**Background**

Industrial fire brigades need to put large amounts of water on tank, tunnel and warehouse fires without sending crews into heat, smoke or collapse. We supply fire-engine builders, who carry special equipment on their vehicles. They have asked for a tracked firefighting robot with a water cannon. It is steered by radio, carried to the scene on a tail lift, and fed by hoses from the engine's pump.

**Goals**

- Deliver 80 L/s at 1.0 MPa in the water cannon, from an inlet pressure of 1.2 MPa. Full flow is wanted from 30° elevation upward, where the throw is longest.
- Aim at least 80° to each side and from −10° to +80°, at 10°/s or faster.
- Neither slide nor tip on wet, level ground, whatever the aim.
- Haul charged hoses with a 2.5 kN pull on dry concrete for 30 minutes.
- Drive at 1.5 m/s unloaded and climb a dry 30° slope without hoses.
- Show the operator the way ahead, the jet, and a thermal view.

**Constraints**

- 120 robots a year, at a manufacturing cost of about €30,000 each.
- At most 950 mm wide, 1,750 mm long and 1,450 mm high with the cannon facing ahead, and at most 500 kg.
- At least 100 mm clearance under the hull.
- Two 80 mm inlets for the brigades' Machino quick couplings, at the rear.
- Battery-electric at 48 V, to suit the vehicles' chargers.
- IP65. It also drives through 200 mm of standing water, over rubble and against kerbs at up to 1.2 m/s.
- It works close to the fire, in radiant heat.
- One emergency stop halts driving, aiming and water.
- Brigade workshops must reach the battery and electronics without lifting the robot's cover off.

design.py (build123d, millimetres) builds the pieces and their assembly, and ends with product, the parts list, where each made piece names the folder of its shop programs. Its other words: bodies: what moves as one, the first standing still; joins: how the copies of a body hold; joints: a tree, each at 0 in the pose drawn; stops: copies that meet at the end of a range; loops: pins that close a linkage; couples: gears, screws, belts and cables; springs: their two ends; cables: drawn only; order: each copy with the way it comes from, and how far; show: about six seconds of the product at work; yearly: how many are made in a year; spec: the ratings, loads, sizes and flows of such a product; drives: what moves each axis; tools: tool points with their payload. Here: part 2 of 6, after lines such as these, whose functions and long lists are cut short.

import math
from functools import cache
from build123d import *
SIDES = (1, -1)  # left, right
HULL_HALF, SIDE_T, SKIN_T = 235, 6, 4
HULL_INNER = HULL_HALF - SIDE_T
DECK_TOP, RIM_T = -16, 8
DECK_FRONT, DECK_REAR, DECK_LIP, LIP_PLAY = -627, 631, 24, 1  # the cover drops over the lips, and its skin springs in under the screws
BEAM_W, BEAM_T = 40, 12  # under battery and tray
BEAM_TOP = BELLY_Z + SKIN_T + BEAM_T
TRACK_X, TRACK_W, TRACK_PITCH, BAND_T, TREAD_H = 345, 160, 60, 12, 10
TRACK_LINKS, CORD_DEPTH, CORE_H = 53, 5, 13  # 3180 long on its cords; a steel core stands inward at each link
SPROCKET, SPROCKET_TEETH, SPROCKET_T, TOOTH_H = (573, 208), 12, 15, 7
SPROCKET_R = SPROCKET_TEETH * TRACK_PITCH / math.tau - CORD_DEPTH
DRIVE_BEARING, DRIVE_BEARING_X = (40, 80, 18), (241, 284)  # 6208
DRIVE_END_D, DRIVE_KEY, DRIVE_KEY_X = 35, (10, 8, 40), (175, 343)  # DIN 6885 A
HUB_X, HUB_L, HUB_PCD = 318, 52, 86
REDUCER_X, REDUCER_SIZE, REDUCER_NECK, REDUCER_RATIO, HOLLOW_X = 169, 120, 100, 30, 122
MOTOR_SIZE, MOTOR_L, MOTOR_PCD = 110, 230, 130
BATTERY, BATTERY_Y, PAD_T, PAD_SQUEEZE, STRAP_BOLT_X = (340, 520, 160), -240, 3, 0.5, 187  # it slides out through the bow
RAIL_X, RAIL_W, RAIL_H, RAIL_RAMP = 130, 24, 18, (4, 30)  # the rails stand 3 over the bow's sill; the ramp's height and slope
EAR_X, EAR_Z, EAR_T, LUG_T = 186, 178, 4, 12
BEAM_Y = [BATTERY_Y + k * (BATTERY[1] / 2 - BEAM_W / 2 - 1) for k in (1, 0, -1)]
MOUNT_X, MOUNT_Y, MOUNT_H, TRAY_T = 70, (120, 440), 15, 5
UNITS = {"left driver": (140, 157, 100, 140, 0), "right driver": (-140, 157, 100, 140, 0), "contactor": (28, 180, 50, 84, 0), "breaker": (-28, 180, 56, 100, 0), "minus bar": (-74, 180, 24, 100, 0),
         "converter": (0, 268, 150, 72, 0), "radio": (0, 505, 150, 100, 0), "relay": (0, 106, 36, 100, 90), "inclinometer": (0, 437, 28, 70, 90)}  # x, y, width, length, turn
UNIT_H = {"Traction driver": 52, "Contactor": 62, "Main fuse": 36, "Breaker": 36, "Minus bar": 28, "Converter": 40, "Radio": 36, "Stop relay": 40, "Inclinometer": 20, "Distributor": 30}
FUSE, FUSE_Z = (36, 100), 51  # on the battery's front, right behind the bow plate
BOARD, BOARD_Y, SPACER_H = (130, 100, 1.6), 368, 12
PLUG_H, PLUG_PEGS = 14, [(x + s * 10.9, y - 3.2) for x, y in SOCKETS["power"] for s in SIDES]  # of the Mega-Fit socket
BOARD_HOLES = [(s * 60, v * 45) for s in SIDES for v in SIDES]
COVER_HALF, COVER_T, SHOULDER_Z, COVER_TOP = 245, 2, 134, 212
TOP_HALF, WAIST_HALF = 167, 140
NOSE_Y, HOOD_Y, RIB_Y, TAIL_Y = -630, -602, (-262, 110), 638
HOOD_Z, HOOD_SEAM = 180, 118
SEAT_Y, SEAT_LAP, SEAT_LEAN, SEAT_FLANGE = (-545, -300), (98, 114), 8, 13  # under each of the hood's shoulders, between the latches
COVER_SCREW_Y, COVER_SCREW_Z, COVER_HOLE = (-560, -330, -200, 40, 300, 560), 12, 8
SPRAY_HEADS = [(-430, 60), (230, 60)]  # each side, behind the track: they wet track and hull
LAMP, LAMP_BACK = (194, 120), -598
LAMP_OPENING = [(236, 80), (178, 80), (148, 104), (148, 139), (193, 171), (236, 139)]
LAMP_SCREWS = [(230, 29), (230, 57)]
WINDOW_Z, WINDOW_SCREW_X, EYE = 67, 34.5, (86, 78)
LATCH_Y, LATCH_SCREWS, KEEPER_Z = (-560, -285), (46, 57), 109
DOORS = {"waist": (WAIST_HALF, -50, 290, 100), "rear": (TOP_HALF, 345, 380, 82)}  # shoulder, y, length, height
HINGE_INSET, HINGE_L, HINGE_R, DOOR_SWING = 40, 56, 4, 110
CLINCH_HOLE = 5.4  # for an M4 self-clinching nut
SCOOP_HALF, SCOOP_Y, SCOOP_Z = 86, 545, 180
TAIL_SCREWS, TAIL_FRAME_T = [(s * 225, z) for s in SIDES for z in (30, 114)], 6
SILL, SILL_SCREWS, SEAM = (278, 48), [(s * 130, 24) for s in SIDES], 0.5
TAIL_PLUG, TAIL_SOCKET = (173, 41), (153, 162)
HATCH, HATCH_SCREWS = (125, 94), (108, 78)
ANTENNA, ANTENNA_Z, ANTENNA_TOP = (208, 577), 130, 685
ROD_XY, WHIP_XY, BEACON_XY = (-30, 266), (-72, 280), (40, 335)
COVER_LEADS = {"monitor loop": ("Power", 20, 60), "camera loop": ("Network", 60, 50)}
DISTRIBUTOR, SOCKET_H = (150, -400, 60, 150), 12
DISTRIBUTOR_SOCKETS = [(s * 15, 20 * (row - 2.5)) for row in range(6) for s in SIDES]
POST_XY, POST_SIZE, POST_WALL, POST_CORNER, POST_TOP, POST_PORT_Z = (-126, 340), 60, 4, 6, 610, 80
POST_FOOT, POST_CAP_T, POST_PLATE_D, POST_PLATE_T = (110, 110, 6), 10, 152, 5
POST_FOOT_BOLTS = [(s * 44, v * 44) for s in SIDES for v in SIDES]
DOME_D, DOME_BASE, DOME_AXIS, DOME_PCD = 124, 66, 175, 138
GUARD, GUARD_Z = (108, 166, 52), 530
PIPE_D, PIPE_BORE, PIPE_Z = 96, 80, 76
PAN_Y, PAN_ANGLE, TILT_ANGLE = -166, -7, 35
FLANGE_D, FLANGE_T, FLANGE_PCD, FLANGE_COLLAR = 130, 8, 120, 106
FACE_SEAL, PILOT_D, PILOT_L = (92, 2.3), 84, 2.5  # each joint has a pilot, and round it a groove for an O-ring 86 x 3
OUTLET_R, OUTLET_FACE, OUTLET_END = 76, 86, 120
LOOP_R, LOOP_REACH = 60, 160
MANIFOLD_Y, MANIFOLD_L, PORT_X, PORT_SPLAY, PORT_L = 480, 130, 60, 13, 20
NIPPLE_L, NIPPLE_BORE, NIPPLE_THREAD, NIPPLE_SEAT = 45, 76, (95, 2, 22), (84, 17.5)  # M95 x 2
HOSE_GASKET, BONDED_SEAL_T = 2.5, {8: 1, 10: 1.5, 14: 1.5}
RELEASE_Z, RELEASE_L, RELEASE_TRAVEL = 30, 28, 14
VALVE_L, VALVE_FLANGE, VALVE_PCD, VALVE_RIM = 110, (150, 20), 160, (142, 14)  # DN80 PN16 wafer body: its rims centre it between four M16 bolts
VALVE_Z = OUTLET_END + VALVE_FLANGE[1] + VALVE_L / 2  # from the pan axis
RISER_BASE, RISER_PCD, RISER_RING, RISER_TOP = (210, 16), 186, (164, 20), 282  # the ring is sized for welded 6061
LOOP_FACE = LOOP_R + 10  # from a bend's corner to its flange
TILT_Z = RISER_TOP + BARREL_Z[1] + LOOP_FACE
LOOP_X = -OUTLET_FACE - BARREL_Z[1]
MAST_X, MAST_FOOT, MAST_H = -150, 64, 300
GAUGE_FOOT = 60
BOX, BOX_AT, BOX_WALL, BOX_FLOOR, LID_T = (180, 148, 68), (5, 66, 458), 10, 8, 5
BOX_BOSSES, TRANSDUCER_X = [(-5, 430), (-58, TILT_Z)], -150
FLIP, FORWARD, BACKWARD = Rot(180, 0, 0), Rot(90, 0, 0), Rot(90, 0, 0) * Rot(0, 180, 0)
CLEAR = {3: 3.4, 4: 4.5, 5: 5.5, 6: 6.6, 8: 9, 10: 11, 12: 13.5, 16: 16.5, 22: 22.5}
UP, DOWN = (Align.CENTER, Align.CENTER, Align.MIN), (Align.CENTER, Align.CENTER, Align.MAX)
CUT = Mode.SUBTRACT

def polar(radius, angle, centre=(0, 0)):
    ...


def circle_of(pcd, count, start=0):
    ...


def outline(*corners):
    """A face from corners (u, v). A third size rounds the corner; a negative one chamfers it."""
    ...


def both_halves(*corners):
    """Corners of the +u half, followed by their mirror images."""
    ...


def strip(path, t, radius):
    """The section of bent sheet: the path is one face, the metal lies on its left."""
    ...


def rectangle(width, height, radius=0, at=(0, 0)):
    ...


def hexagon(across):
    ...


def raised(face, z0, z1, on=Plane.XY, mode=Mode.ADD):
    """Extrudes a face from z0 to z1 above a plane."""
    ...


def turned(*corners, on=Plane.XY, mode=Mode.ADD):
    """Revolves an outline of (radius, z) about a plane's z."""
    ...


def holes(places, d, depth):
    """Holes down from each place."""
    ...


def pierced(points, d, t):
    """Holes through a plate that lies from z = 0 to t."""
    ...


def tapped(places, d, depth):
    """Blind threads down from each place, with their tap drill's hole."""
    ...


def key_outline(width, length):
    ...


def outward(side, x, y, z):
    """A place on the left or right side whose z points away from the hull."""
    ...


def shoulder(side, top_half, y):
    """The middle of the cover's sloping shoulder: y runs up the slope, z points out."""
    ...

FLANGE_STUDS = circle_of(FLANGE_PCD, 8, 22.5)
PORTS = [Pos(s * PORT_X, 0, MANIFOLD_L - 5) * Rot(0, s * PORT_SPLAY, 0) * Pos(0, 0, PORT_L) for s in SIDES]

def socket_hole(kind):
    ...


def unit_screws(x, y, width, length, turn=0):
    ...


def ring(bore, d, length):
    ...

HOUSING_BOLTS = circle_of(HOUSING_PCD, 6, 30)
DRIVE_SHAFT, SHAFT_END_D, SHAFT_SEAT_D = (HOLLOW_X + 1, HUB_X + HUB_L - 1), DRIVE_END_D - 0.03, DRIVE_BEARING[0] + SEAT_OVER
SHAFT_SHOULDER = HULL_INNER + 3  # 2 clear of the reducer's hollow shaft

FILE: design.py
def make_drive_shaft():  # the housing alone locates it; its greased end floats in the reducer, whatever the side plate's thickness
    (start, end), small, seat = DRIVE_SHAFT, SHAFT_END_D / 2, SHAFT_SEAT_D / 2
    collar = DRIVE_BEARING_X[0] + DRIVE_BEARING[2]
    with BuildPart() as shaft:
        turned((0, start), (small, start, -1), (small, SHAFT_SHOULDER), (seat, SHAFT_SHOULDER, -1), (seat, collar), (24, collar, -0.5), (24, DRIVE_BEARING_X[1], -0.5), (seat, DRIVE_BEARING_X[1]),
               (seat, HUB_X, -0.8), (small, HUB_X), (small, end, -1), (0, end))
        for z in DRIVE_KEY_X:
            raised(key_outline(DRIVE_KEY[0], DRIVE_KEY[2]), DRIVE_END_D / 2 - 5, DRIVE_END_D, Plane.YZ.shift_origin((0, 0, z)), CUT)
        tapped([(0, 0, end)], 12, 28)
    return shaft.part


HUB_KEYWAY = DRIVE_END_D / 2 + 3.3


def make_sprocket_hub():
    face, end = TRACK_X - SPROCKET_T / 2, HUB_X + HUB_L
    with BuildPart() as hub:
        turned((DRIVE_END_D / 2, HUB_X, -0.5), (28, HUB_X, -1), (28, face - 14, 1), (55, face - 14, -1), (55, face, -0.5), (29.97, face), (29.97, end, -1), (DRIVE_END_D / 2, end, -0.5))
        raised(rectangle(HUB_KEYWAY, DRIVE_KEY[0], at=(HUB_KEYWAY / 2, 0)), HUB_X, end, mode=CUT)
        holes([(*p, face) for p in circle_of(HUB_PCD, 6, 30)], 10, 14)
    return hub.part


def make_sprocket():  # its teeth stand 20 deep: past the track's cores, and into its pockets
    seat, tip, half = SPROCKET_R - CORE_H - 0.02, SPROCKET_R + TOOTH_H, math.pi / SPROCKET_TEETH  # the cores lie on the flats between them
    tooth = both_halves((14, (seat - 14 * math.sin(half)) / math.cos(half), 3), (12, SPROCKET_R - 1, 12), (7, tip - 0.3, 3))
    with BuildPart() as sprocket:
        raised(outline(*((*polar(v, 360 * k / SPROCKET_TEETH, polar(u, 360 * k / SPROCKET_TEETH - 90)), r) for k in range(SPROCKET_TEETH) for u, v, r in tooth)), 0, SPROCKET_T)
        pierced([(0, 0)], 60.3, SPROCKET_T)
        pierced(circle_of(HUB_PCD, 6, 30), CLEAR[10], SPROCKET_T)
        pierced(circle_of(140, 6), 26, SPROCKET_T)
    return sprocket.part


def make_shaft_washer():
    return ring(CLEAR[12], 52, 6)


def make_shaft_seal():
    with BuildPart() as seal:
        turned((20, 0), (31, 0, -0.5), (31, 8), (20, 8), (20, 6), (23, 5), (23, 2))
    return seal.part


MOTOR_FACE = Pos(-REDUCER_NECK, 0, REDUCER_X) * Rot(0, -90, 0)  # z runs forward along the motor
MOTOR_BOLTS = circle_of(MOTOR_PCD, 4, 45)


def output_collar(play, mode):
    start, end, r = HOLLOW_X + 14 - play, HOLLOW_X + 24 + play, 30 + play
    turned((24, start), (r, start), (r, end), (24, end), mode=mode)


def make_reducer_case():
    half = REDUCER_SIZE / 2
    with BuildPart() as case:
        raised(rectangle(REDUCER_SIZE, REDUCER_SIZE, 12), REDUCER_X - half + 4, REDUCER_X + half)
        turned((30, HULL_INNER), (39.97, HULL_INNER), (39.97, HULL_HALF + 1.5, -0.5), (30, HULL_HALF + 1.5))
        turned((0, half - REDUCER_NECK), (44, half - REDUCER_NECK), (44, -14), (0, -14), on=MOTOR_FACE)
        raised(rectangle(MOTOR_SIZE, MOTOR_SIZE, 8), -14, 0, MOTOR_FACE)
        holes([(0, 0, HULL_INNER)], 50.1, REDUCER_SIZE)
        output_collar(0.05, CUT)
        holes([MOTOR_FACE], 32.1, REDUCER_NECK - 26)
        holes([MOTOR_FACE], 95, 4)
        holes([(*p, HULL_INNER) for p in HOUSING_BOLTS], 8, 20)
        holes([MOTOR_FACE * Pos(*p) for p in MOTOR_BOLTS], 8, 14)
    return case.part


def make_reducer_output():
    with BuildPart() as sleeve:
        turned((DRIVE_END_D / 2, HOLLOW_X), (25, HOLLOW_X), (25, HULL_INNER + 1), (DRIVE_END_D / 2, HULL_INNER + 1, -0.5))
        output_collar(0, Mode.ADD)
        raised(rectangle(HUB_KEYWAY, DRIVE_KEY[0], at=(HUB_KEYWAY / 2, 0)), HOLLOW_X, HULL_INNER + 1, mode=CUT)
    return sleeve.part


def make_reducer_input():
    with BuildPart() as sleeve:
        turned((0, 26.05 - REDUCER_NECK), (16, 26.05 - REDUCER_NECK), (16, -4), (9.5, -4), (9.5, -44), (0, -44))
        raised(rectangle(12.3, 6, at=(6.15, 0)), -44, -4, mode=CUT)
    return sleeve.part


def make_drive_stator():  # the housing, with brake and encoder under its rear cap
    with BuildPart() as motor:
        raised(rectangle(MOTOR_SIZE, MOTOR_SIZE, 8), 0, 12)
        raised(rectangle(MOTOR_SIZE, MOTOR_SIZE, -34), 12, MOTOR_L - 70)
        turned((0, MOTOR_L - 70), (50, MOTOR_L - 70), (50, MOTOR_L - 26), (40, MOTOR_L - 26), (40, MOTOR_L, 4), (0, MOTOR_L))
        turned((0, -3), (47.47, -3, -0.5), (47.47, 0), (0, 0))
        turned((0, -3), (10.05, -3), (10.05, 24), (30.5, 24), (30.5, 146), (10.05, 146), (10.05, MOTOR_L - 10), (0, MOTOR_L - 10), mode=CUT)
        pierced(MOTOR_BOLTS, CLEAR[8], 12)
    return motor.part


def make_drive_rotor():
    with BuildPart() as rotor:
        turned((0, -40), (9.49, -40, -0.5), (9.49, -4), (10, -4), (10, 24.2), (30, 24.2), (30, 145.8), (10, 145.8), (10, MOTOR_L - 12), (0, MOTOR_L - 12))
        raised(rectangle(12, 6, at=(6, 0)), -37, -9)
    return rotor.part


# ---------------------------------------------------------------- battery and electronics

BATTERY_Z, BATTERY_FRONT = BEAM_TOP + RAIL_H, BATTERY_Y - BATTERY[1] / 2
BATTERY_POSTS = [Pos(x, -BATTERY[1] / 2, z) * FORWARD for x in (125, -125) for z in (120, 85)]  # sockets for plus, minus, charger and management link
FUSE_SEAT = Pos(0, -BATTERY[1] / 2, FUSE_Z) * FORWARD * Rot(0, 0, 90)
FUSE_SCREWS = unit_screws(0, 0, *FUSE)


def make_battery():
    width, length, height = BATTERY
    front = Plane.XZ.offset(length / 2)
    with BuildPart() as pack:
        Box(width, length, height, align=UP)
        fillet(pack.edges(), 6)
        with Locations(*BATTERY_POSTS):
            Cylinder(9, 14, align=UP)
        raised(rectangle(2 * EAR_X + 22, 26, 4, (0, EAR_Z - BATTERY_Z)), -EAR_T, 0, front)
        holes([front.location * Pos(s * EAR_X, EAR_Z - BATTERY_Z) for s in SIDES], CLEAR[8], EAR_T)
        holes([FUSE_SEAT * Pos(*p) for p in FUSE_SCREWS], 4, 8)
        pipe_along(pipe_path(*((x, -length / 2 - out, height / 2 + 20) for x, out in ((-65, -1), (-65, 42), (65, 42), (65, -1))), radius=16), 14)  # handle
    return pack.part


RAIL_L, RAIL_SCREWS, RAIL_SINK, RAIL_HOLE = BATTERY[1] - 2, [(0, y - BATTERY_Y) for y in BEAM_Y], (11, 8), 8.5


def make_battery_rail():  # the pack rides up its ramp
    (rise, slope), half = RAIL_RAMP, RAIL_L / 2
    with BuildPart() as rail:
        raised(outline((-half, 0), (half, 0), (half, RAIL_H), (rise / math.tan(math.radians(slope)) - half, RAIL_H), (-half, RAIL_H - rise)), -RAIL_W / 2, RAIL_W / 2, Plane.YZ)
        pierced(RAIL_SCREWS, RAIL_HOLE, RAIL_H)
        holes([(*p, RAIL_H) for p in RAIL_SCREWS], *RAIL_SINK)
    return rail.part


def make_rail_sleeve():  # it takes the screw's preload off the plastic
    return ring(6.2, RAIL_HOLE - 0.1, RAIL_H - RAIL_SINK[1])


def make_battery_lug():
    with BuildPart() as lug:
        raised(outline((-12, BEAM_TOP - EAR_Z), (14, BEAM_TOP - EAR_Z), (14, 13, 6), (-12, 13, 6)), 0, LUG_T)
        pierced([(0, 0)], 8, LUG_T)
    return lug.part


STRAP_TOP = BATTERY_Z + BATTERY[2] + PAD_T - PAD_SQUEEZE


def make_battery_pad():  # under the strap
    with BuildPart() as pad:
        raised(rectangle(BATTERY[0] - 20, BEAM_W - 12, 3), 0, PAD_T)
    return pad.part


def make_battery_strap():  # the pack's rear end slides in under it; two screws hold its front
    half, top, lip = BATTERY[0] / 2 + 1, STRAP_TOP - BEAM_TOP, BEAM_W / 2 + 3
    with BuildPart() as strap:
        raised(strip([(-STRAP_BOLT_X - 11, 0), (-half, 0), (-half, top), (half, top), (half, 0), (STRAP_BOLT_X + 11, 0)], 2, 2), -BEAM_W / 2, BEAM_W / 2, Plane.XZ)
        raised(strip([(0, top), (lip, top), (lip, top - 22)], 2, 2), -100, 100, Plane.YZ)
        pierced([(s * STRAP_BOLT_X, 0) for s in SIDES], CLEAR[8], 2)
    return strap.part


MOUNTS = [(s * MOUNT_X, y) for s in SIDES for y in MOUNT_Y]


def make_tray():
    with BuildPart() as tray:
        raised(outline(*both_halves((195, 84, 6), (195, 232, 6), (100, 232, 6), (100, 560, 6))), 0, TRAY_T)
        pierced(MOUNTS, CLEAR[6], TRAY_T)
        pierced([p for unit in UNITS.values() for p in unit_screws(*unit)], 4, TRAY_T)
        pierced([(x, y + BOARD_Y) for x, y in BOARD_HOLES], 3, TRAY_T)
    return tray.part


def make_rubber_mount():
    with BuildPart() as mount:
        turned((0, -10), (3, -10), (3, 0), (10, 0), (10, MOUNT_H), (3, MOUNT_H), (3, MOUNT_H - 9), (0, MOUNT_H - 9))
    return mount.part


def cased_unit(width, length, height, fins=0):
    """A potted unit on a base plate with a screw at each end."""
    with BuildPart() as unit:
        raised(rectangle(width, length, 3), 0, 4)
        raised(rectangle(width, length - 28, 3), 4, height)
        if fins:
            with Locations((0, 0, height)), GridLocations((width - 24) / (fins - 1), 0, fins, 1):
                Box(5, length, 10, align=DOWN, mode=CUT)
        pierced(unit_screws(0, 0, width, length), CLEAR[4], 4)
    return unit.part


def make_traction_driver():  # its fan stirs the hull's air over the fins and along the skin
    with BuildPart() as driver:
        add(cased_unit(*UNITS["left driver"][2:4], UNIT_H["Traction driver"], 8))
        top = UNIT_H["Traction driver"] + 15
        raised(rectangle(50, 50, 4), top - 15, top)
        turned((11, top - 3), (23, top - 3), (23, top), (11, top), mode=CUT)
    return driver.part


def make_stop_relay():
    return cased_unit(*UNITS["relay"][2:4], UNIT_H["Stop relay"])


def make_inclinometer():
    return cased_unit(*UNITS["inclinometer"][2:4], UNIT_H["Inclinometer"])


def make_contactor():
    return cased_unit(*UNITS["contactor"][2:4], UNIT_H["Contactor"])


def make_main_fuse():
    return cased_unit(*FUSE, UNIT_H["Main fuse"])


def make_breaker():
    return cased_unit(*UNITS["breaker"][2:4], UNIT_H["Breaker"])


def make_minus_bar():
    return cased_unit(*UNITS["minus bar"][2:4], UNIT_H["Minus bar"])


def make_converter():
    return cased_unit(*UNITS["converter"][2:4], UNIT_H["Converter"], 12)


def make_radio():
    return cased_unit(*UNITS["radio"][2:4], UNIT_H["Radio"], 10)


def make_distributor():
    with BuildPart() as box:
        add(cased_unit(*DISTRIBUTOR[2:], UNIT_H["Distributor"]))
        with Locations((0, 0, UNIT_H["Distributor"])), Locations(*DISTRIBUTOR_SOCKETS):
            Cylinder(7.5, SOCKET_H, align=UP)  # keyed M12 sockets
    return box.part


def make_control_board():
    with BuildPart() as board:
        raised(rectangle(*BOARD[:2], 3), 0, BOARD[2])
        pierced(BOARD_HOLES, 3.2, BOARD[2])
        pierced(PLUG_PEGS, 3, BOARD[2])
    return board.part


def make_board_spacer():
    with BuildPart() as spacer:
        raised(hexagon(5.5), 0, SPACER_H)
        Cylinder(1.5, 4, align=DOWN)
        holes([(0, 0, SPACER_H)], 3, 7)
    return spacer.part


# ---------------------------------------------------------------- cover

def cover_section(top_half, foot=0):
    return both_halves((COVER_HALF, foot), (COVER_HALF, SHOULDER_Z), (top_half, COVER_TOP))


def slot_along(path, width):
    return strip(path, width, 1.5)


FACET = math.degrees(math.atan2(HOOD_Y - 2 - NOSE_Y, HOOD_Z - SHOULDER_Z))
NOSE_FACE = Plane.XZ.offset(-NOSE_Y)
NOSE_FACET = Plane((0, NOSE_Y, SHOULDER_Z), (1, 0, 0), (0, *polar(1, 180 - FACET)))


def on_facet(x, z):
    return x, (z - SHOULDER_Z) / math.cos(math.radians(FACET))


def make_nose():
    with BuildPart() as nose:
        raised(strip([(HOOD_Y - 2, HOOD_Z), (NOSE_Y, SHOULDER_Z), (NOSE_Y, 0)], COVER_T, 2), -COVER_HALF, COVER_HALF, Plane.YZ)
        for s in SIDES:
            raised(outline(*(on_facet(s * x, z) for x, z in ((COVER_HALF, SHOULDER_Z + 1.5), (COVER_HALF, HOOD_Z + 1.5), (COVER_HALF - HOOD_Z + SHOULDER_Z, HOOD_Z + 1.5)))), -3, 1, NOSE_FACET, CUT)
            raised(outline(*((s * x, z) for x, z in LAMP_OPENING[:4] + LAMP_OPENING[5:])), -9, 1, NOSE_FACE, CUT)
            raised(outline(*(on_facet(s * x, z) for x, z in [*LAMP_OPENING[3:], (LAMP_OPENING[5][0], 136), (LAMP_OPENING[3][0], 136)])), -3, 1, NOSE_FACET, CUT)
            for vent in ([(9, 170), (62, 170), (70, 165), (84, 165)], [(9, 151), (66, 151), (78, 158), (98, 158)]):
                raised(slot_along([on_facet(s * x, z) for x, z in vent][::s], 3), -3, 1, NOSE_FACET, CUT)
            holes([NOSE_FACE.location * Pos(s * x, z) for x, z in LAMP_SCREWS + [(WINDOW_SCREW_X, WINDOW_Z)]], CLEAR[4], COVER_T)
        raised(slot_along([(-112, 20), (-38, 20), (-30, 27), (30, 27), (38, 20), (112, 20)], 2.5), -3, 1, NOSE_FACE, CUT)
        raised(rectangle(57, 46, 2, (0, WINDOW_Z)), -3, 1, NOSE_FACE, CUT)
        holes([NOSE_FACE.location * Pos(-EYE[0], EYE[1])], CLEAR[22], COVER_T)
        holes([NOSE_FACE.location * Pos(*EYE)], CLEAR[16], COVER_T)
    return nose.part


def make_front_wall():
    front, step, top, edge = NOSE_Y + COVER_T, HOOD_Y - 0.5, SHOULDER_Z - 1.5, HOOD_SEAM - 1
    with BuildPart() as wall:
        raised(outline((front, 0), (RIB_Y[0], 0), (RIB_Y[0], edge), (step, edge), (step, top), (front, top)), 0, COVER_T)
        pierced([(y, COVER_SCREW_Z) for y in COVER_SCREW_Y[:2]], COVER_HOLE, COVER_T)
        pierced(SPRAY_HEADS[:1], CLEAR[16], COVER_T)
        pierced([(y, KEEPER_Z) for y in LATCH_Y], CLINCH_HOLE, COVER_T)
    return wall.part


def make_hood_seat():  # welded inside the front wall. The latches draw the hood's shoulders down on the two sloping flanges, which centre it
    wall, (foot, bend), lean = COVER_HALF - COVER_T, SEAT_LAP, math.tan(math.radians(SEAT_LEAN))
    rise = (SHOULDER_Z - COVER_T * math.tan(math.pi / 8) - bend) / (1 - lean)
    knee, half = (wall - rise * lean, bend + rise), (SEAT_Y[1] - SEAT_Y[0]) / 2
    with BuildPart() as seat:
        raised(strip([(wall, foot), (wall, bend), knee, polar(SEAT_FLANGE, 135, knee)], COVER_T, 2), -half, half, Plane.XZ)
    return seat.part


def make_nose_gusset():  # closes the shoulder between nose and hood; drawn in (y, up the slope)
    with BuildPart() as gusset:
        raised(outline((NOSE_Y + 2.6, 0), (HOOD_Y - 0.5, 0), (HOOD_Y - 0.5, 58), (HOOD_Y - 2, 58)), 0, COVER_T)
    return gusset.part


HOOD_SLOPE = math.degrees(math.atan2(COVER_TOP - HOOD_Z, RIB_Y[0] - HOOD_Y))
HOOD_TOP = Plane((0, HOOD_Y, HOOD_Z), (1, 0, 0), (0, *polar(1, 90 + HOOD_SLOPE)))


def shoulder_foot(side, y):
    """On the 45 degree shoulder at its lower edge: y runs up the slope, z points out."""
    return outward(side, COVER_HALF, y, SHOULDER_Z) * Rot(-45, 0, 0)


def hood_body(inset):
    half, knee = COVER_HALF - inset, SHOULDER_Z - inset * math.tan(math.pi / 8)
    with BuildPart() as body:
        raised(outline(*both_halves((half, HOOD_SEAM - inset), (half, knee), (half - 100, knee + 100))), 0.5 - RIB_Y[0], -HOOD_Y, Plane.XZ)
        split(bisect_by=HOOD_TOP.offset(-inset), keep=Keep.BOTTOM)
        fillet([e for e in body.edges() if e.bounding_box().size.Y > 100 and e.center().Z > HOOD_SEAM + 1], 2 + COVER_T - inset)
    return body.part


def make_hood():
    with BuildPart() as hood:
        add(hood_body(0))
        add(hood_body(COVER_T), mode=CUT)
        for s in SIDES:
            for row in range(3):
                v = 26 + 44 * row
                raised(slot_along([(s * x, y) for x, y in ((12, v + 22), (70 - 10 * row, v + 22), (96 - 10 * row, v), (158 - 14 * row, v))][::s], 14), -3, 1, HOOD_TOP, CUT)
            for k in range(5):
                length = 34 + 7 * k
                raised(key_outline(5, length), -3, 1, shoulder_foot(s, -502 + 40 * k) * Pos(0, 18 + length / 2) * Rot(0, 0, s * 12), CUT)
            holes([shoulder_foot(s, y) * Pos(0, v) for y in LATCH_Y for v in LATCH_SCREWS], CLINCH_HOLE, COVER_T)
    return hood.part


def cover_shell(top_half, front, rear, door):
    _, door_y, length, height = DOORS[door]
    raised(strip(cover_section(top_half), COVER_T, 2), -rear, -front, Plane.XZ)
    for s in SIDES:
        raised(rectangle(length - 28, height - 28, 6), -3, 1, shoulder(s, top_half, door_y), CUT)
        holes([shoulder(s, top_half, door_y) * Pos(0, height / 2 - 7)], CLINCH_HOLE, COVER_T)
        holes([outward(s, COVER_HALF, y, COVER_SCREW_Z) for y in COVER_SCREW_Y if front < y < rear], COVER_HOLE, COVER_T)


def make_waist():
    with BuildPart() as shell:
        cover_shell(WAIST_HALF, RIB_Y[0] + COVER_T, RIB_Y[1], "waist")
        holes([(0, PAN_Y, COVER_TOP)], RISER_RING[0] + 4, COVER_T)
        holes([(s * HATCH_SCREWS[0], PAN_Y + v * HATCH_SCREWS[1], COVER_TOP) for s in SIDES for v in SIDES], CLINCH_HOLE, COVER_T)
        for kind, x, y in COVER_LEADS.values():
            holes([(x, y, COVER_TOP)], socket_hole(kind), COVER_T)
    return shell.part


def make_rear_shell():
    with BuildPart() as shell:
        cover_shell(TOP_HALF, RIB_Y[1] + COVER_T, TAIL_Y, "rear")
        raised(rectangle(2 * (SCOOP_HALF + COVER_T), 200, at=(0, SCOOP_Y + 92)), COVER_TOP - 3, COVER_TOP + 1, mode=CUT)
        raised(strip([(TAIL_Y, SCOOP_Z), (SCOOP_Y, COVER_TOP), (SCOOP_Y - 10, COVER_TOP)], COVER_T, 2), -SCOOP_HALF, SCOOP_HALF, Plane.YZ)
        raised(rectangle(POST_SIZE + 2, POST_SIZE + 2, 4, POST_XY), COVER_TOP - 3, COVER_TOP + 1, mode=CUT)
        holes([(*p, COVER_TOP) for p in (ROD_XY, WHIP_XY, BEACON_XY)] + [outward(s, COVER_HALF, *SPRAY_HEADS[1]) for s in SIDES], CLEAR[16], COVER_T)
        for s in SIDES:
            raised(rectangle(26, 60, 4), -3, 1, shoulder(s, TOP_HALF, ANTENNA[1]), CUT)
    return shell.part


def make_scoop_cheek():  # upright
    with BuildPart() as cheek:
        raised(outline((SCOOP_Y - 7.5, COVER_TOP), (SCOOP_Y - 7.5, COVER_TOP - 4), (SCOOP_Y, COVER_TOP - 4), (TAIL_Y - TAIL_FRAME_T, SCOOP_Z - 2), (TAIL_Y - TAIL_FRAME_T, COVER_TOP)), 0, COVER_T)
    return cheek.part


def make_cover_rib():
    foot = DECK_LIP + 2
    with BuildPart() as rib:
        outside = both_halves((COVER_HALF, foot), (COVER_HALF, SHOULDER_Z, 4), (TOP_HALF, COVER_TOP, 4))
        inside = both_halves((COVER_HALF - 22, foot), (COVER_HALF - 22, SHOULDER_Z - 10, 10), (WAIST_HALF - 8, COVER_TOP - 20, 10))
        raised(outline(*outside, *reversed(inside)), 0, COVER_T)
    return rib.part


def make_tail_frame():
    half, inset = COVER_HALF - COVER_T - 0.2, (COVER_T + 0.2) * math.tan(math.pi / 8)
    top = COVER_TOP - COVER_T - 0.2
    with BuildPart() as frame:
        raised(outline(*both_halves((SCOOP_HALF + 3, SCOOP_Z - 4), (SCOOP_HALF + 3, top), (TOP_HALF - inset, top, 3), (half, SHOULDER_Z - inset, 3), (half, 4), (122, 4), (122, 30, 4), (144, 42), (144, PIPE_Z + 70, 66))), 0, TAIL_FRAME_T)
        pierced(TAIL_SCREWS, 5, TAIL_FRAME_T)
        pierced(SILL_SCREWS, 4, TAIL_FRAME_T)
        pierced([(s * x, z) for s in SIDES for x, z in (TAIL_PLUG, TAIL_SOCKET)], 16, TAIL_FRAME_T)
    return frame.part


def inlet_opening():
    return rectangle(282, 134, 67, (0, PIPE_Z))


def make_tail():
    with BuildPart() as tail:
        raised(outline(*both_halves((COVER_HALF, 0), (COVER_HALF, SHOULDER_Z, 4), (TOP_HALF, COVER_TOP, 4), (SCOOP_HALF, COVER_TOP), (SCOOP_HALF, SCOOP_Z))), 0, COVER_T)
        raised(inlet_opening(), 0, COVER_T, mode=CUT)
        raised(rectangle(SILL[0] + 2 * SEAM, 2 * (SILL[1] + SEAM)), 0, COVER_T, mode=CUT)
        pierced(TAIL_SCREWS, CLEAR[5], COVER_T)
        pierced([(s * TAIL_PLUG[0], TAIL_PLUG[1]) for s in SIDES], 40, COVER_T)
        pierced([(s * TAIL_SOCKET[0], TAIL_SOCKET[1]) for s in SIDES], CLEAR[16], COVER_T)
    return tail.part


def make_tail_sill():
    with BuildPart() as sill:
        raised(rectangle(*SILL, at=(0, SILL[1] / 2)) - inlet_opening(), 0, COVER_T)
        pierced(SILL_SCREWS, CLEAR[4], COVER_T)
    return sill.part


def make_antenna_bracket():  # drawn from the antenna's axis
    out, back = COVER_HALF - COVER_T - ANTENNA[0], TAIL_Y - TAIL_FRAME_T - ANTENNA[1]
    with BuildPart() as bracket:
        raised(outline((-20, -20, 8), (out, -20), (out, back), (-20, back)), 0, 6)
        pierced([(0, 0)], 16, 6)
    return bracket.part


def door(name):
    *_, length, height = DOORS[name]
    with BuildPart() as plate:
        raised(rectangle(length, height, 4), 0, COVER_T)
        pierced([(0, height / 2 - 7)], CLEAR[4], COVER_T)
    return plate.part


def make_waist_door():
    return door("waist")


def make_rear_door():
    return door("rear")


def make_rating_plate():
    with BuildPart() as plate:
        raised(rectangle(300, 62, 3), 0, 1)
    return plate.part


def make_hatch_half():
    with BuildPart() as plate:
        raised(outline((0.25, -HATCH[1]), (HATCH[0], -HATCH[1], 8), (HATCH[0], HATCH[1], 8), (0.25, HATCH[1])), 0, COVER_T)
        pierced([(0, 0)], PIPE_D + 2, COVER_T)
        pierced([(HATCH_SCREWS[0], v * HATCH_SCREWS[1]) for v in SIDES], CLEAR[4], COVER_T)
    return plate.part


def lamp_pocket(side):
    """The headlight's recess, with a leg for the nose's two screws."""
    floor = [(226, 94), (184, 94), (167, 108), (167, 146), (193, 169), (226, 144)]
    wall = [(3, -3), (-1, -3), (-3, -1), (-3, 2), (0, 4), (3, 1)]
    section = lambda corners, y, grow=0: Plane.XZ.offset(-y) * outline(*((side * (x + grow * dx), z + grow * dz) for (x, z), (dx, dz) in zip(corners, wall)))
    with BuildPart() as pocket:
        loft([section(LAMP_OPENING, NOSE_Y, 1), section(floor, LAMP_BACK + 4, 1)], ruled=True)
        raised(rectangle(16, 62, 3, (side * LAMP_SCREWS[0][0], 51)), -COVER_T - 10, 0, NOSE_FACE)
        loft([section(LAMP_OPENING, NOSE_Y), section(floor, LAMP_BACK)], ruled=True, mode=CUT)
        split(bisect_by=NOSE_FACE.offset(-COVER_T), keep=Keep.BOTTOM)
        split(bisect_by=NOSE_FACET.offset(-COVER_T - 0.3), keep=Keep.BOTTOM)
        split(bisect_by=Plane(shoulder_foot(side, 0)).offset(-COVER_T - 0.3), keep=Keep.BOTTOM)
        holes([Pos(side * LAMP[0], LAMP_BACK, LAMP[1]) * FORWARD], CLEAR[16], 4)
        holes([NOSE_FACE.location * Pos(side * x, z) for x, z in LAMP_SCREWS], CLEAR[4], COVER_T + 10)
    return pocket.part


def make_left_lamp_pocket():
    return lamp_pocket(1)


def make_right_lamp_pocket():
    return lamp_pocket(-1)


# ---------------------------------------------------------------- camera post

POST_CAP_SCREWS = circle_of(46, 4, 45)
GUARD_SCREWS = [(0, v * 74) for v in SIDES]
DETECTOR_SCREWS = [(0, v * 56) for v in SIDES]


def make_post():
    length = POST_TOP - DECK_TOP - POST_FOOT[2]
    with BuildPart() as post:
        raised(rectangle(POST_SIZE, POST_SIZE, POST_CORNER) - rectangle(POST_SIZE - 2 * POST_WALL, POST_SIZE - 2 * POST_WALL, POST_CORNER - POST_WALL), 0, length)
        rear = Pos(0, POST_SIZE / 2, GUARD_Z - DECK_TOP - POST_FOOT[2]) * BACKWARD
        holes([Pos(0, -POST_SIZE / 2, POST_PORT_Z) * FORWARD, rear], 22, POST_WALL)  # cable ways
        holes([Pos(0, POST_SIZE / 2, 9) * BACKWARD], 6, POST_WALL)  # drain
        holes([rear * Pos(*p) for p in DETECTOR_SCREWS], 4, POST_WALL)
    return post.part


def make_post_foot():
    with BuildPart() as foot:
        raised(rectangle(*POST_FOOT[:2], 8), 0, POST_FOOT[2])
        pierced(POST_FOOT_BOLTS, CLEAR[8], POST_FOOT[2])
    return foot.part


def make_post_cap():
    with BuildPart() as cap:
        raised(rectangle(POST_SIZE, POST_SIZE, POST_CORNER), 0, POST_CAP_T)
        pierced([(0, 0)], 22, POST_CAP_T)
        pierced(POST_CAP_SCREWS, 6, POST_CAP_T)
    return cap.part


def make_dome_plate():
    with BuildPart() as plate:
        Cylinder(POST_PLATE_D / 2, POST_PLATE_T, align=UP)
        pierced([(0, 0)], 22, POST_PLATE_T)
        pierced(POST_CAP_SCREWS, CLEAR[6], POST_PLATE_T)
        pierced(circle_of(DOME_PCD, 4), 5, POST_PLATE_T)
    return plate.part


def make_detector_guard():
    width, height, depth = GUARD
    with BuildPart() as guard:
        raised(strip([(width / 2, -depth), (width / 2, 0), (-width / 2, 0), (-width / 2, -depth)], COVER_T, 2), -height / 2, height / 2, Plane.XZ)
        with GridLocations(10, 10, 7, 13):
            Cylinder(2.25, COVER_T, align=DOWN, mode=CUT)
        holes(GUARD_SCREWS, CLEAR[4], COVER_T)
    return guard.part


DETECTOR_H = 44


def make_gas_detector():
    with BuildPart() as unit:
        raised(rectangle(90, 160, 4), 0, 4)
        raised(rectangle(90, 96, 4), 4, DETECTOR_H - 8)
        with Locations(*GUARD_SCREWS):
            Cylinder(6, DETECTOR_H, align=UP)
        holes([(*p, DETECTOR_H) for p in GUARD_SCREWS], 4, 10)
        pierced(DETECTOR_SCREWS, CLEAR[4], 4)
    return unit.part


def make_dome_base():
    r = DOME_D / 2 + 2
    with BuildPart() as base:
        turned((34, 0), (75, 0), (75, 6, 1), (r, 6), (r, 42), (r - 1.5, 43), (r - 1.5, 46), (r, 47), (r, DOME_BASE, -1), (20.05, DOME_BASE), (20.05, DOME_BASE - 14), (26, DOME_BASE - 14), (26, DOME_BASE - 22), (0, DOME_BASE - 22), (0, 10), (34, 10))
        pierced(circle_of(DOME_PCD, 4), CLEAR[5], 6)
    return base.part


DOME_GAP, DOME_SEAM, DOME_COVER = 36, 84, (44, -58)  # the covers' edges: from the middle, and under the axis


def dome_seam(side):
    """The joint line round a cheek's cover, 1 deep."""
    r, (edge, low) = DOME_D / 2 - 1, DOME_COVER
    with BuildPart() as seam:
        raised(strip([(edge, DOME_D / 2), (edge, low), (DOME_D / 2 + 1, low)], 1, 4), -DOME_D, DOME_D, Pos(0, 0, DOME_AXIS) * Rot(0, 0, 90 - 90 * side) * FORWARD)
        turned((0, DOME_BASE), (r, DOME_BASE), (r, DOME_AXIS + r, r), (0, DOME_AXIS + r), mode=CUT)
    return seam.part


def make_dome_yoke():
    r = DOME_D / 2
    with BuildPart() as yoke:
        turned((0, DOME_BASE - 20), (25, DOME_BASE - 20), (25, DOME_BASE - 14.1), (20, DOME_BASE - 14.1), (20, DOME_BASE + 0.3), (r, DOME_BASE + 0.3, -1),
               (r, DOME_SEAM - 1), (r - 1, DOME_SEAM), (r, DOME_SEAM + 1), (r, DOME_AXIS + r, r), (0, DOME_AXIS + r))
        with Locations(Pos(0, 0, DOME_AXIS) * Rot(0, 90, 0)):
            Cylinder(r + 1.5, 2 * DOME_GAP + 1, mode=CUT)
            Cylinder(10.04, 2 * DOME_GAP + 20, mode=CUT)
        turned((0, r / 2), (2.5, r / 2), (2.5, r + 30, 1), (0, r + 30), on=Pos(-DOME_GAP - 4, 0, DOME_AXIS) * Rot(40, 0, 0))  # the wiper's arm, parked
        for s in SIDES:  # a cover on each cheek, with its two screws
            cheek = outward(s, 0, 0, DOME_AXIS)
            add(dome_seam(s), mode=CUT)
            for v in (-42, 4):
                turned((2.5, r - 3), (4, r - 3), (4, r), (0, r), (0, r - 1), (2.5, r - 1), on=cheek * Pos(0, v), mode=CUT)
    return yoke.part


DOME_LENSES = [(-8, 19, 3), (30, 9, 2)]  # elevation, radius, depth: thermal and daylight


def make_dome_head():
    r = DOME_D / 2
    with BuildPart() as head:
        Sphere(r, rotation=(0, 90, 0))
        for s in SIDES:
            split(bisect_by=Plane((s * DOME_GAP, 0, 0), z_dir=(s, 0, 0)), keep=Keep.BOTTOM)
        Cylinder(10, 2 * DOME_GAP + 18, rotation=(0, 90, 0))
        for elevation, radius, depth in DOME_LENSES:
            holes([Rot(90 - elevation, 0, 0) * Pos(0, 0, r)], 2 * radius, depth + 4)
    return head.part


def make_dome_lens():
    _, radius, _ = DOME_LENSES[0]
    with BuildPart() as lens:
        Cylinder(radius, 2, align=UP)
    return lens.part


# ---------------------------------------------------------------- bought fittings; z points out of the panel

def stud_mounted(thread, length, *head):
    with BuildPart() as piece:
        turned((0, -length), (thread / 2, -length, -0.8), (thread / 2, 0), *head)
    return piece.part


def make_headlight():
    return stud_mounted(16, 16, (20, 0), (25, 8), (25, 20, -1), (21, 20), (21, 17), (0, 17))


def make_headlight_lens():
    with BuildPart() as lens:
        turned((0, 17), (21, 17), (21, 20), (12, 23, 30), (0, 23))
    return lens.part

def make_driving_camera():
    return stud_mounted(22, 40, (17, 0), (17, 5, -1.5), (12, 5), (12, 3), (0, 3))


def make_camera_glass():
    with BuildPart() as glass:
        turned((0, 3), (12, 3), (12, 5), (0, 5))
    return glass.part


def make_spray_head():  # its deflector spreads the water along the wall
    with BuildPart() as head:
        add(stud_mounted(16, 24, (11, 0), (11, 6, -1), (5, 6), (4, 3), (0, 3)))
        for angle in (45, 135):
            raised(rectangle(24, 2), 3.5, 5, Rot(0, 0, angle), CUT)
    return head.part


def make_hull_vent():
    with BuildPart() as vent:
        add(stud_mounted(16, 10, (8, 6), (11, 6), (11, 12, 2), (0, 12)))
        raised(hexagon(19), 0, 4)
    return vent.part


def make_range_sensor():
    with BuildPart() as unit:
        raised(rectangle(82, 56, 5), 0, 7)
        raised(rectangle(56, 45, 2), -70, 0)
        raised(rectangle(52, 30, 3), 4, 7, mode=CUT)
        holes([(x, 0, 4) for x in (-16, 0, 16)], 12, 2)
        holes([Pos(s * WINDOW_SCREW_X, 0, 0) * FLIP for s in SIDES], 4, 6.5)
    return unit.part


def make_stop_button():
    return stud_mounted(22, 42, (20, 0), (20, 2), (12, 2), (12, 16), (21, 16), (21, 28, 6), (0, 30))


def make_key_switch():
    with BuildPart() as switch:
        add(stud_mounted(22, 42, (19, 0), (19, 9, 3), (0, 9)))
        raised(rectangle(7, 28, 3), 9, 20)
    return switch.part


def make_charge_socket():
    with BuildPart() as socket:
        add(stud_mounted(22, 30, (13, 0), (13, 12, 2), (0, 12)))
        raised(outline((-26, 0, 4), (0, -18, 14), (26, 0, 4), (0, 18, 14)), 0, 3)
    return socket.part


def make_battery_gauge():
    with BuildPart() as gauge:
        add(stud_mounted(22, 24, (13, 0), (13, 1), (0, 1)))
        raised(rectangle(52, 29, 2), 0, 5)
        raised(rectangle(38, 16, 1), 4, 5, mode=CUT)
    return gauge.part


def make_tail_plug():
    with BuildPart() as plug:
        add(stud_mounted(16, 14, (13, 0), (13, 12, -1), (10, 12), (10, 4), (0, 4)))
        with Locations((0, 0, 4)), PolarLocations(5.5, 4, 45):
            Cylinder(1.2, 7, align=UP)
    return plug.part


def make_tail_socket():
    with BuildPart() as socket:
        add(stud_mounted(16, 16, (11, 0), (11, 14, 2), (0, 14)))
        raised(rectangle(30, 30, 3), 0, 5)
        raised(rectangle(12, 58, 6, (0, -38)) - rectangle(7, 53, 3.5, (0, -38)), 2, 4)  # the cap's chain
    return socket.part


def make_antenna():
    top = ANTENNA_TOP - ANTENNA_Z
    return stud_mounted(16, 14, (10, 0), (10, 60, -1), (9, 60), (9, top - 20), (10, top - 20), (10, top, 2), (0, top))


def make_short_antenna():
    return stud_mounted(16, 14, (12, 0), (12, 8, -2), (7, 10), (7, 290, 3), (0, 290))


def make_whip_antenna():
    return stud_mounted(16, 14, (14, 0), (14, 5), (4, 12, 4), (3, 34), (1.2, 36), (1.2, 58), (3, 60), (3, 76), (1.2, 78), (1.2, 90), (0, 90))


def make_beacon_base():
    with BuildPart() as base:
        add(stud_mounted(16, 14, (45, 0), (45, 46), (48, 46), (48, 56, -1), (0, 56)))
        with Locations((0, 0, 6)), PolarLocations(45, 24):
            Box(3, 4, 34, align=UP, mode=CUT)
    return base.part


def make_beacon_lens():
    with BuildPart() as lens:
        turned((43, 56), (46, 56), (45, 143, 6), (0, 143), (0, 140), (42, 140, 3))
    return lens.part


def make_weather_sensor():
    return stud_mounted(16, 14, (14, 0), (14, 150), (21, 160), (21, MAST_H - 58), (26, MAST_H - 54), (26, MAST_H - 42), (18, MAST_H - 38), (18, MAST_H - 26), (33, MAST_H - 20), (33, MAST_H, 6), (0, MAST_H))


def make_latch():  # from the shoulder's lower edge; its over-centre lever and bail are drawn shut and as one
    with BuildPart() as latch:
        slope = Rot(-45, 0, 0)
        raised(rectangle(22, 58, 3, (0, 34)), 0, 2, slope)
        raised(outline((5, 2), (40, 2), (38, 8, 3), (16, 14, 8), (5, 12, 3)), -10, 10, slope * Plane.YZ.location)
        under = KEEPER_Z - SHOULDER_Z - 6
        for s in SIDES:
            raised(strip([(14, -1), (-1, 9), (under - 3, 6)][::-1], 3, 4), s * 8.5 - 1.5, s * 8.5 + 1.5, Plane.YZ)
        with Locations((0, under - 1.5, 4.7)):
            Box(20, 3, 3)
        holes([slope * Pos(0, v, 2) for v in LATCH_SCREWS], CLEAR[4], 2)
    return latch.part


def make_latch_keeper():
    with BuildPart() as keeper:
        raised(rectangle(12, 12, 2), 0, 7)
        pierced([(0, 0)], CLEAR[4], 7)
    return keeper.part


def make_hinge_foot():  # the middle knuckle with its pin, about the pin's axis
    r = HINGE_R - 0.1
    with BuildPart() as foot:
        raised(outline((r, -HINGE_R), (r, r, r), (-r, r, r), (-r, -HINGE_R)), -HINGE_L / 4, HINGE_L / 4, Plane.YZ)
        raised(outline((0, 0), polar(6.5, DOOR_SWING), (-6, 3), (-6, -HINGE_R), (0, -HINGE_R)), -HINGE_L / 4, HINGE_L / 4, Plane.YZ)  # the stop
        Cylinder(2, HINGE_L - 4, rotation=(0, 90, 0))
    return foot.part


def make_hinge_leaf():  # the outer knuckles, on the door
    with BuildPart() as leaf:
        Cylinder(HINGE_R - 0.1, HINGE_L, rotation=(0, 90, 0))
        raised(rectangle(HINGE_L, 7.8, at=(0, 3.9)), COVER_T - HINGE_R, 0)
        Box(HINGE_L / 2 + 0.2, 2 * HINGE_R + 1, 2 * HINGE_R + 1, mode=CUT)
        Cylinder(2.04, HINGE_L - 3, rotation=(0, 90, 0), mode=CUT)
    return leaf.part


# ---------------------------------------------------------------- waterway

def pipe_path(*corners, radius):
    """Straights and bends through these points."""
    with BuildLine() as path:
        FilletPolyline(*corners, radius=radius)
    return path.wire()


def pipe_along(path, d, mode=Mode.ADD):
    sweep(Face(Wire.make_circle(d / 2, Plane(path @ 0, z_dir=path % 0))), path, mode=mode)


def cast_flange(face):
    """A flange behind its joint face, whose z points into the casting."""
    turned((0, 0), (FLANGE_D / 2, 0), (FLANGE_D / 2, FLANGE_T), (FLANGE_COLLAR / 2, FLANGE_T), (FLANGE_COLLAR / 2, FLANGE_T + 2.5), (PIPE_D / 2 - 3, FLANGE_T + 7), (0, FLANGE_T + 7), on=face)


def cast_boss(place, d, depth):
    """A drafted boss down from its face."""
    turned((0, 0), (d / 2, 0), (d / 2 + depth / 20, -depth), (0, -depth), on=place)


# Each bend: the corners of its centre line, their radius, its flange and its bosses (place, diameter, depth)
OUTLET = dict(corners=[(-OUTLET_FACE, 0, 0), (0, 0, 0), (0, 0, OUTLET_END)], radius=OUTLET_R, flange=Pos(-OUTLET_FACE, 0, 0) * Rot(0, 90, 0), bosses=[])
RISE = dict(corners=[(0, 0, -LOOP_FACE), (0, 0, 0), (LOOP_X, 0, 0)], radius=LOOP_R, flange=Pos(0, 0, -LOOP_FACE),
            bosses=[(Pos(x, BOX_AT[1], z - TILT_Z) * BACKWARD, 22, 30) for x, z in BOX_BOSSES] + [(Pos(TRANSDUCER_X, BOX_AT[1], 0) * BACKWARD, 24, 24), (Pos(MAST_X, 0, MAST_FOOT), 30, 22)])
RETURN = dict(corners=[(0, -LOOP_REACH, 0), (-LOOP_FACE, -LOOP_REACH, 0), (-LOOP_FACE, 0, 0), (0, 0, 0)], radius=LOOP_R, flange=Pos(0, -LOOP_REACH, 0) * Rot(0, -90, 0),
              bosses=[(Pos(-LOOP_FACE, -LOOP_REACH / 2, GAUGE_FOOT), 26, 18)])


def cast_bend(corners, radius, flange, bosses):
    path = pipe_path(*corners, radius=radius)
    pipe_along(path, PIPE_D)
    cast_flange(flange)
    for boss in bosses:
        cast_boss(*boss)
    pipe_along(path, PIPE_BORE, CUT)
    holes([flange * FLIP], PILOT_D, PILOT_L + 0.5)
    holes([flange * Pos(*p, FLANGE_T) for p in FLANGE_STUDS], CLEAR[5], FLANGE_T)


PORT_THREAD, PORT_SPOT = (10, 1, 12), (18, 0.5)  # M10 x 1, and the spot face for its seal


def water_port(place, drilled):
    """A fine thread, whose tap drill goes on into the waterway."""
    d, pitch, depth = PORT_THREAD
    holes([place], d, depth)
    holes([place], d - pitch, drilled)


def make_outlet_elbow():  # one turns the jet off the tilt axis, the other stands under the riser
    with BuildPart() as elbow:
        cast_bend(**OUTLET)
    return elbow.part


def make_rise_elbow():
    with BuildPart() as elbow:
        cast_bend(**RISE)
        *box, port, mast = (place for place, *_ in RISE["bosses"])
        tapped(box, 8, 14)
        water_port(port, BOX_AT[1] - PIPE_BORE / 2 + 1)  # for the transducer
        tapped([mast], 16, 15)
    return elbow.part


def make_return_bend():
    with BuildPart() as bend:
        cast_bend(**RETURN)
        tapped([RETURN["bosses"][0][0]], 14, 12)  # M14 x 1.5 gauge port
        holes([RETURN["bosses"][0][0]], 4.2, GAUGE_FOOT - PIPE_BORE / 2 + 1)
    return bend.part


def manifold_section(z, spread, r):
    """Two round ends, spread apart; a circle where they meet."""
    lap = 0 if spread else 12
    a, b, c, d = ((Vector(*polar(r, angle, (s * spread, 0)), z)) for s, angle in ((1, lap - 90), (1, 90 - lap), (-1, 90 + lap), (-1, 270 - lap)))
    across = lambda p, q, y: Edge.make_line(p, q) if spread else Edge.make_three_point_arc(p, (0, y, z), q)
    return Face(Wire([Edge.make_three_point_arc(a, (spread + r, 0, z), b), across(b, c, r), Edge.make_three_point_arc(c, (-spread - r, 0, z), d), across(d, a, -r)]))


def manifold_body(r, start, end):
    with BuildPart() as body:
        loft([manifold_section(z, spread, radius) for z, spread, radius in ((start, 0, r), (18, 0, r), (MANIFOLD_L - 28, PORT_X, r + 3), (end, PORT_X, r + 3))], ruled=True)
    return body.part


DRAIN = Pos(0, -60, MANIFOLD_L - 30) * FORWARD


def manifold_shell():
    with BuildPart() as shell:
        add(manifold_body(PIPE_D / 2, 0, MANIFOLD_L + 2))
        raised(outline((-60, -1), (60, -1), (60, MANIFOLD_L - 1), (0, MANIFOLD_L + 0.5), (-60, MANIFOLD_L - 1)), -MANIFOLD_L, MANIFOLD_L, Plane.YZ, Mode.INTERSECT)  # draft
        with Locations(*PORTS):
            Cylinder(PIPE_D / 2, PORT_L + 8, align=DOWN)
    return shell.part


def make_manifold():
    with BuildPart() as manifold:
        add(manifold_shell())
        cast_boss(DRAIN, 26, 16)
        add(manifold_body(PIPE_BORE / 2, 0, MANIFOLD_L - 10), mode=CUT)
        holes(PORTS, PIPE_BORE - 2, PORT_L + 16)
        holes([DRAIN], 14, 22)
    return manifold.part


FEED_Z = VALVE_Z + VALVE_L / 2 + VALVE_FLANGE[1]


def make_feed_pipe():
    return ring(PIPE_BORE, PIPE_D, MANIFOLD_Y - PAN_Y - FEED_Z)


VALVE_BOLTS, VALVE_BOLT_HOLE, VALVE_BOLT_L = circle_of(VALVE_PCD, 4, 45), 17.5, 180
FLANGE_PORT, FLANGE_PORT_L = Pos(PORT_SPOT[1] - VALVE_FLANGE[0] / 2, -34, VALVE_FLANGE[1] / 2) * Rot(0, -90, 0), 65  # it runs into the bore at a tangent


def valve_flange_blank():
    size, t = VALVE_FLANGE
    with BuildPart() as blank:
        raised(rectangle(size, size, 18), 0, t)
        pierced([(0, 0)], PIPE_BORE, t)
    return blank.part


def make_valve_flange():  # ahead of the valve its port lies on top and feeds the cooling spray; behind it the port drains the monitor's lowest point
    with BuildPart() as flange:
        add(valve_flange_blank())
        pierced(VALVE_BOLTS, VALVE_BOLT_HOLE, VALVE_FLANGE[1])
        holes([FLANGE_PORT * Pos(0, 0, PORT_SPOT[1])], *PORT_SPOT)
        water_port(FLANGE_PORT, FLANGE_PORT_L)
    return flange.part


VALVE_STEM_D, VALVE_DRIVE = 16, (100, 205, 96)  # the actuator: from and to along the stem, and its size across
BALL_D, BALL_BORE = 106, 70  # shut, the ball covers both seats all round
VALVE_STEM_FOOT = -BALL_D / 2 - 14
VALVE_GROOVE = (100, 108, 2.3)  # a groove in each face, for an O-ring 100 x 3


def valve_stem(d, start, end, mode):
    turned((0, start), (d / 2, start), (d / 2, end), (0, end), on=Plane.YZ, mode=mode)


def make_valve_body():  # with its seats and actuator; z along the pipe, x along the stem
    (start, end, size), (rim, rim_l), (inner, outer, deep), half = VALVE_DRIVE, VALVE_RIM, VALVE_GROOVE, VALVE_L / 2
    section = both_halves((half - 10, BALL_BORE / 2), (half, PIPE_BORE / 2), (half, inner / 2), (half - deep, inner / 2), (half - deep, outer / 2), (half, outer / 2),
                          (half, rim / 2, -1), (half - rim_l, rim / 2), (half - rim_l - 6, BALL_D / 2 + 10))
    with BuildPart() as body:
        turned(*((r, z, *more) for z, r, *more in section))
        valve_stem(40, VALVE_STEM_FOOT - 8, start, Mode.ADD)
        raised(rectangle(size, size, 12), start, end, Plane.YZ)
        Sphere(BALL_D / 2 + 0.05, rotation=(0, 90, 0), mode=CUT)
        Cylinder(BALL_BORE / 2, VALVE_L, mode=CUT)
        valve_stem(VALVE_STEM_D + 0.08, VALVE_STEM_FOOT - 0.1, start + 30.1, CUT)
    return body.part


def make_valve_ball():  # drawn shut. Half open, its three perforated plates stand across the stream; wide open, they lie along it
    with BuildPart() as trim:
        with Locations(*((0, 0, k * BALL_BORE / 4) for k in (-1, 0, 1))):
            Box(BALL_BORE, 56, 2)
        with GridLocations(14, 14, 4, 3):
            Cylinder(4, BALL_BORE, mode=CUT)
        Sphere(BALL_D / 2 - 1, mode=Mode.INTERSECT)
    with BuildPart() as ball:
        Sphere(BALL_D / 2, rotation=(0, 90, 0))
        valve_stem(VALVE_STEM_D, VALVE_STEM_FOOT, VALVE_DRIVE[0] + 30, Mode.ADD)
        Cylinder(BALL_BORE / 2, BALL_D, rotation=(90, 0, 0), mode=CUT)
        add(trim.part)
    return ball.part


TRANSDUCER_L = 60


def make_pressure_transducer():
    with BuildPart() as sensor:
        add(stud_mounted(10, 9, (9, 0), (9, TRANSDUCER_L - 12, -1), (6, TRANSDUCER_L - 12), (6, TRANSDUCER_L), (0, TRANSDUCER_L)))
        raised(hexagon(19), 0, 8)
    return sensor.part


SPRAY_VALVE_L, SPRAY_OUTLETS = 76, circle_of(22, 5, 90)


def make_spray_valve():  # with its strainer, coil and five hose outlets
    with BuildPart() as valve:
        add(stud_mounted(10, 9, (9, 0), (9, 10), (18, 10, -1), (18, SPRAY_VALVE_L - 8, -1), (0, SPRAY_VALVE_L - 8)))
        raised(hexagon(19), 0, 8)
        with Locations((0, 0, SPRAY_VALVE_L - 8)), Locations(*SPRAY_OUTLETS):
            Cylinder(5.5, 8, align=UP)
        raised(rectangle(28, 30, 4, (0, 40)), 12, 48, FORWARD)
    return valve.part


def make_nipple():
    thread, _, length = NIPPLE_THREAD
    with BuildPart() as nipple:
        turned((NIPPLE_BORE / 2, 0, -1), (PIPE_D / 2, 0, -2), (PIPE_D / 2, NIPPLE_L - length - 4), (thread / 2, NIPPLE_L - length - 3), (thread / 2, NIPPLE_L, -1.3),
               (NIPPLE_SEAT[0] / 2, NIPPLE_L, -0.3), (NIPPLE_SEAT[0] / 2, NIPPLE_L - NIPPLE_SEAT[1]), (NIPPLE_BORE / 2, NIPPLE_L - NIPPLE_SEAT[1]))
    return nipple.part


SOCKET_DEPTH = 20


def hose_socket():
    """The thread that takes a nipple, from its seat outward; its relief holds the gasket."""
    r = NIPPLE_THREAD[0] / 2
    return [(r + 0.5, HOSE_GASKET), (r + 0.5, -3), (r, -3), (r, -SOCKET_DEPTH)]


def make_coupling():  # male Machino coupling for 80 mm hose
    catch = RELEASE_Z + RELEASE_L + RELEASE_TRAVEL
    with BuildPart() as coupling:
        turned(*hose_socket(), (52, -SOCKET_DEPTH, -1), (52, 12, -2), (45, 12), (45, RELEASE_Z), (39, RELEASE_Z), (39, catch), (41.5, catch), (41.5, 92, -2), (35, 92, -1), (35, HOSE_GASKET))
    return coupling.part


def make_release_ring():  # pushed outward, it lifts the hose's claws off the catch
    with BuildPart() as sleeve:
        turned((39.05, 0), (49, 0), (49, 8, -1), (41.5, 8), (41.5, RELEASE_L, -0.8), (39.05, RELEASE_L))
    return sleeve.part


def make_hose_gasket():  # the insert in the nipple stands proud inside it, and limits its squeeze
    return ring(NIPPLE_SEAT[0], 93, HOSE_GASKET + 0.5)


FLAP_PIN = (6, -NIPPLE_SEAT[1] - 4)
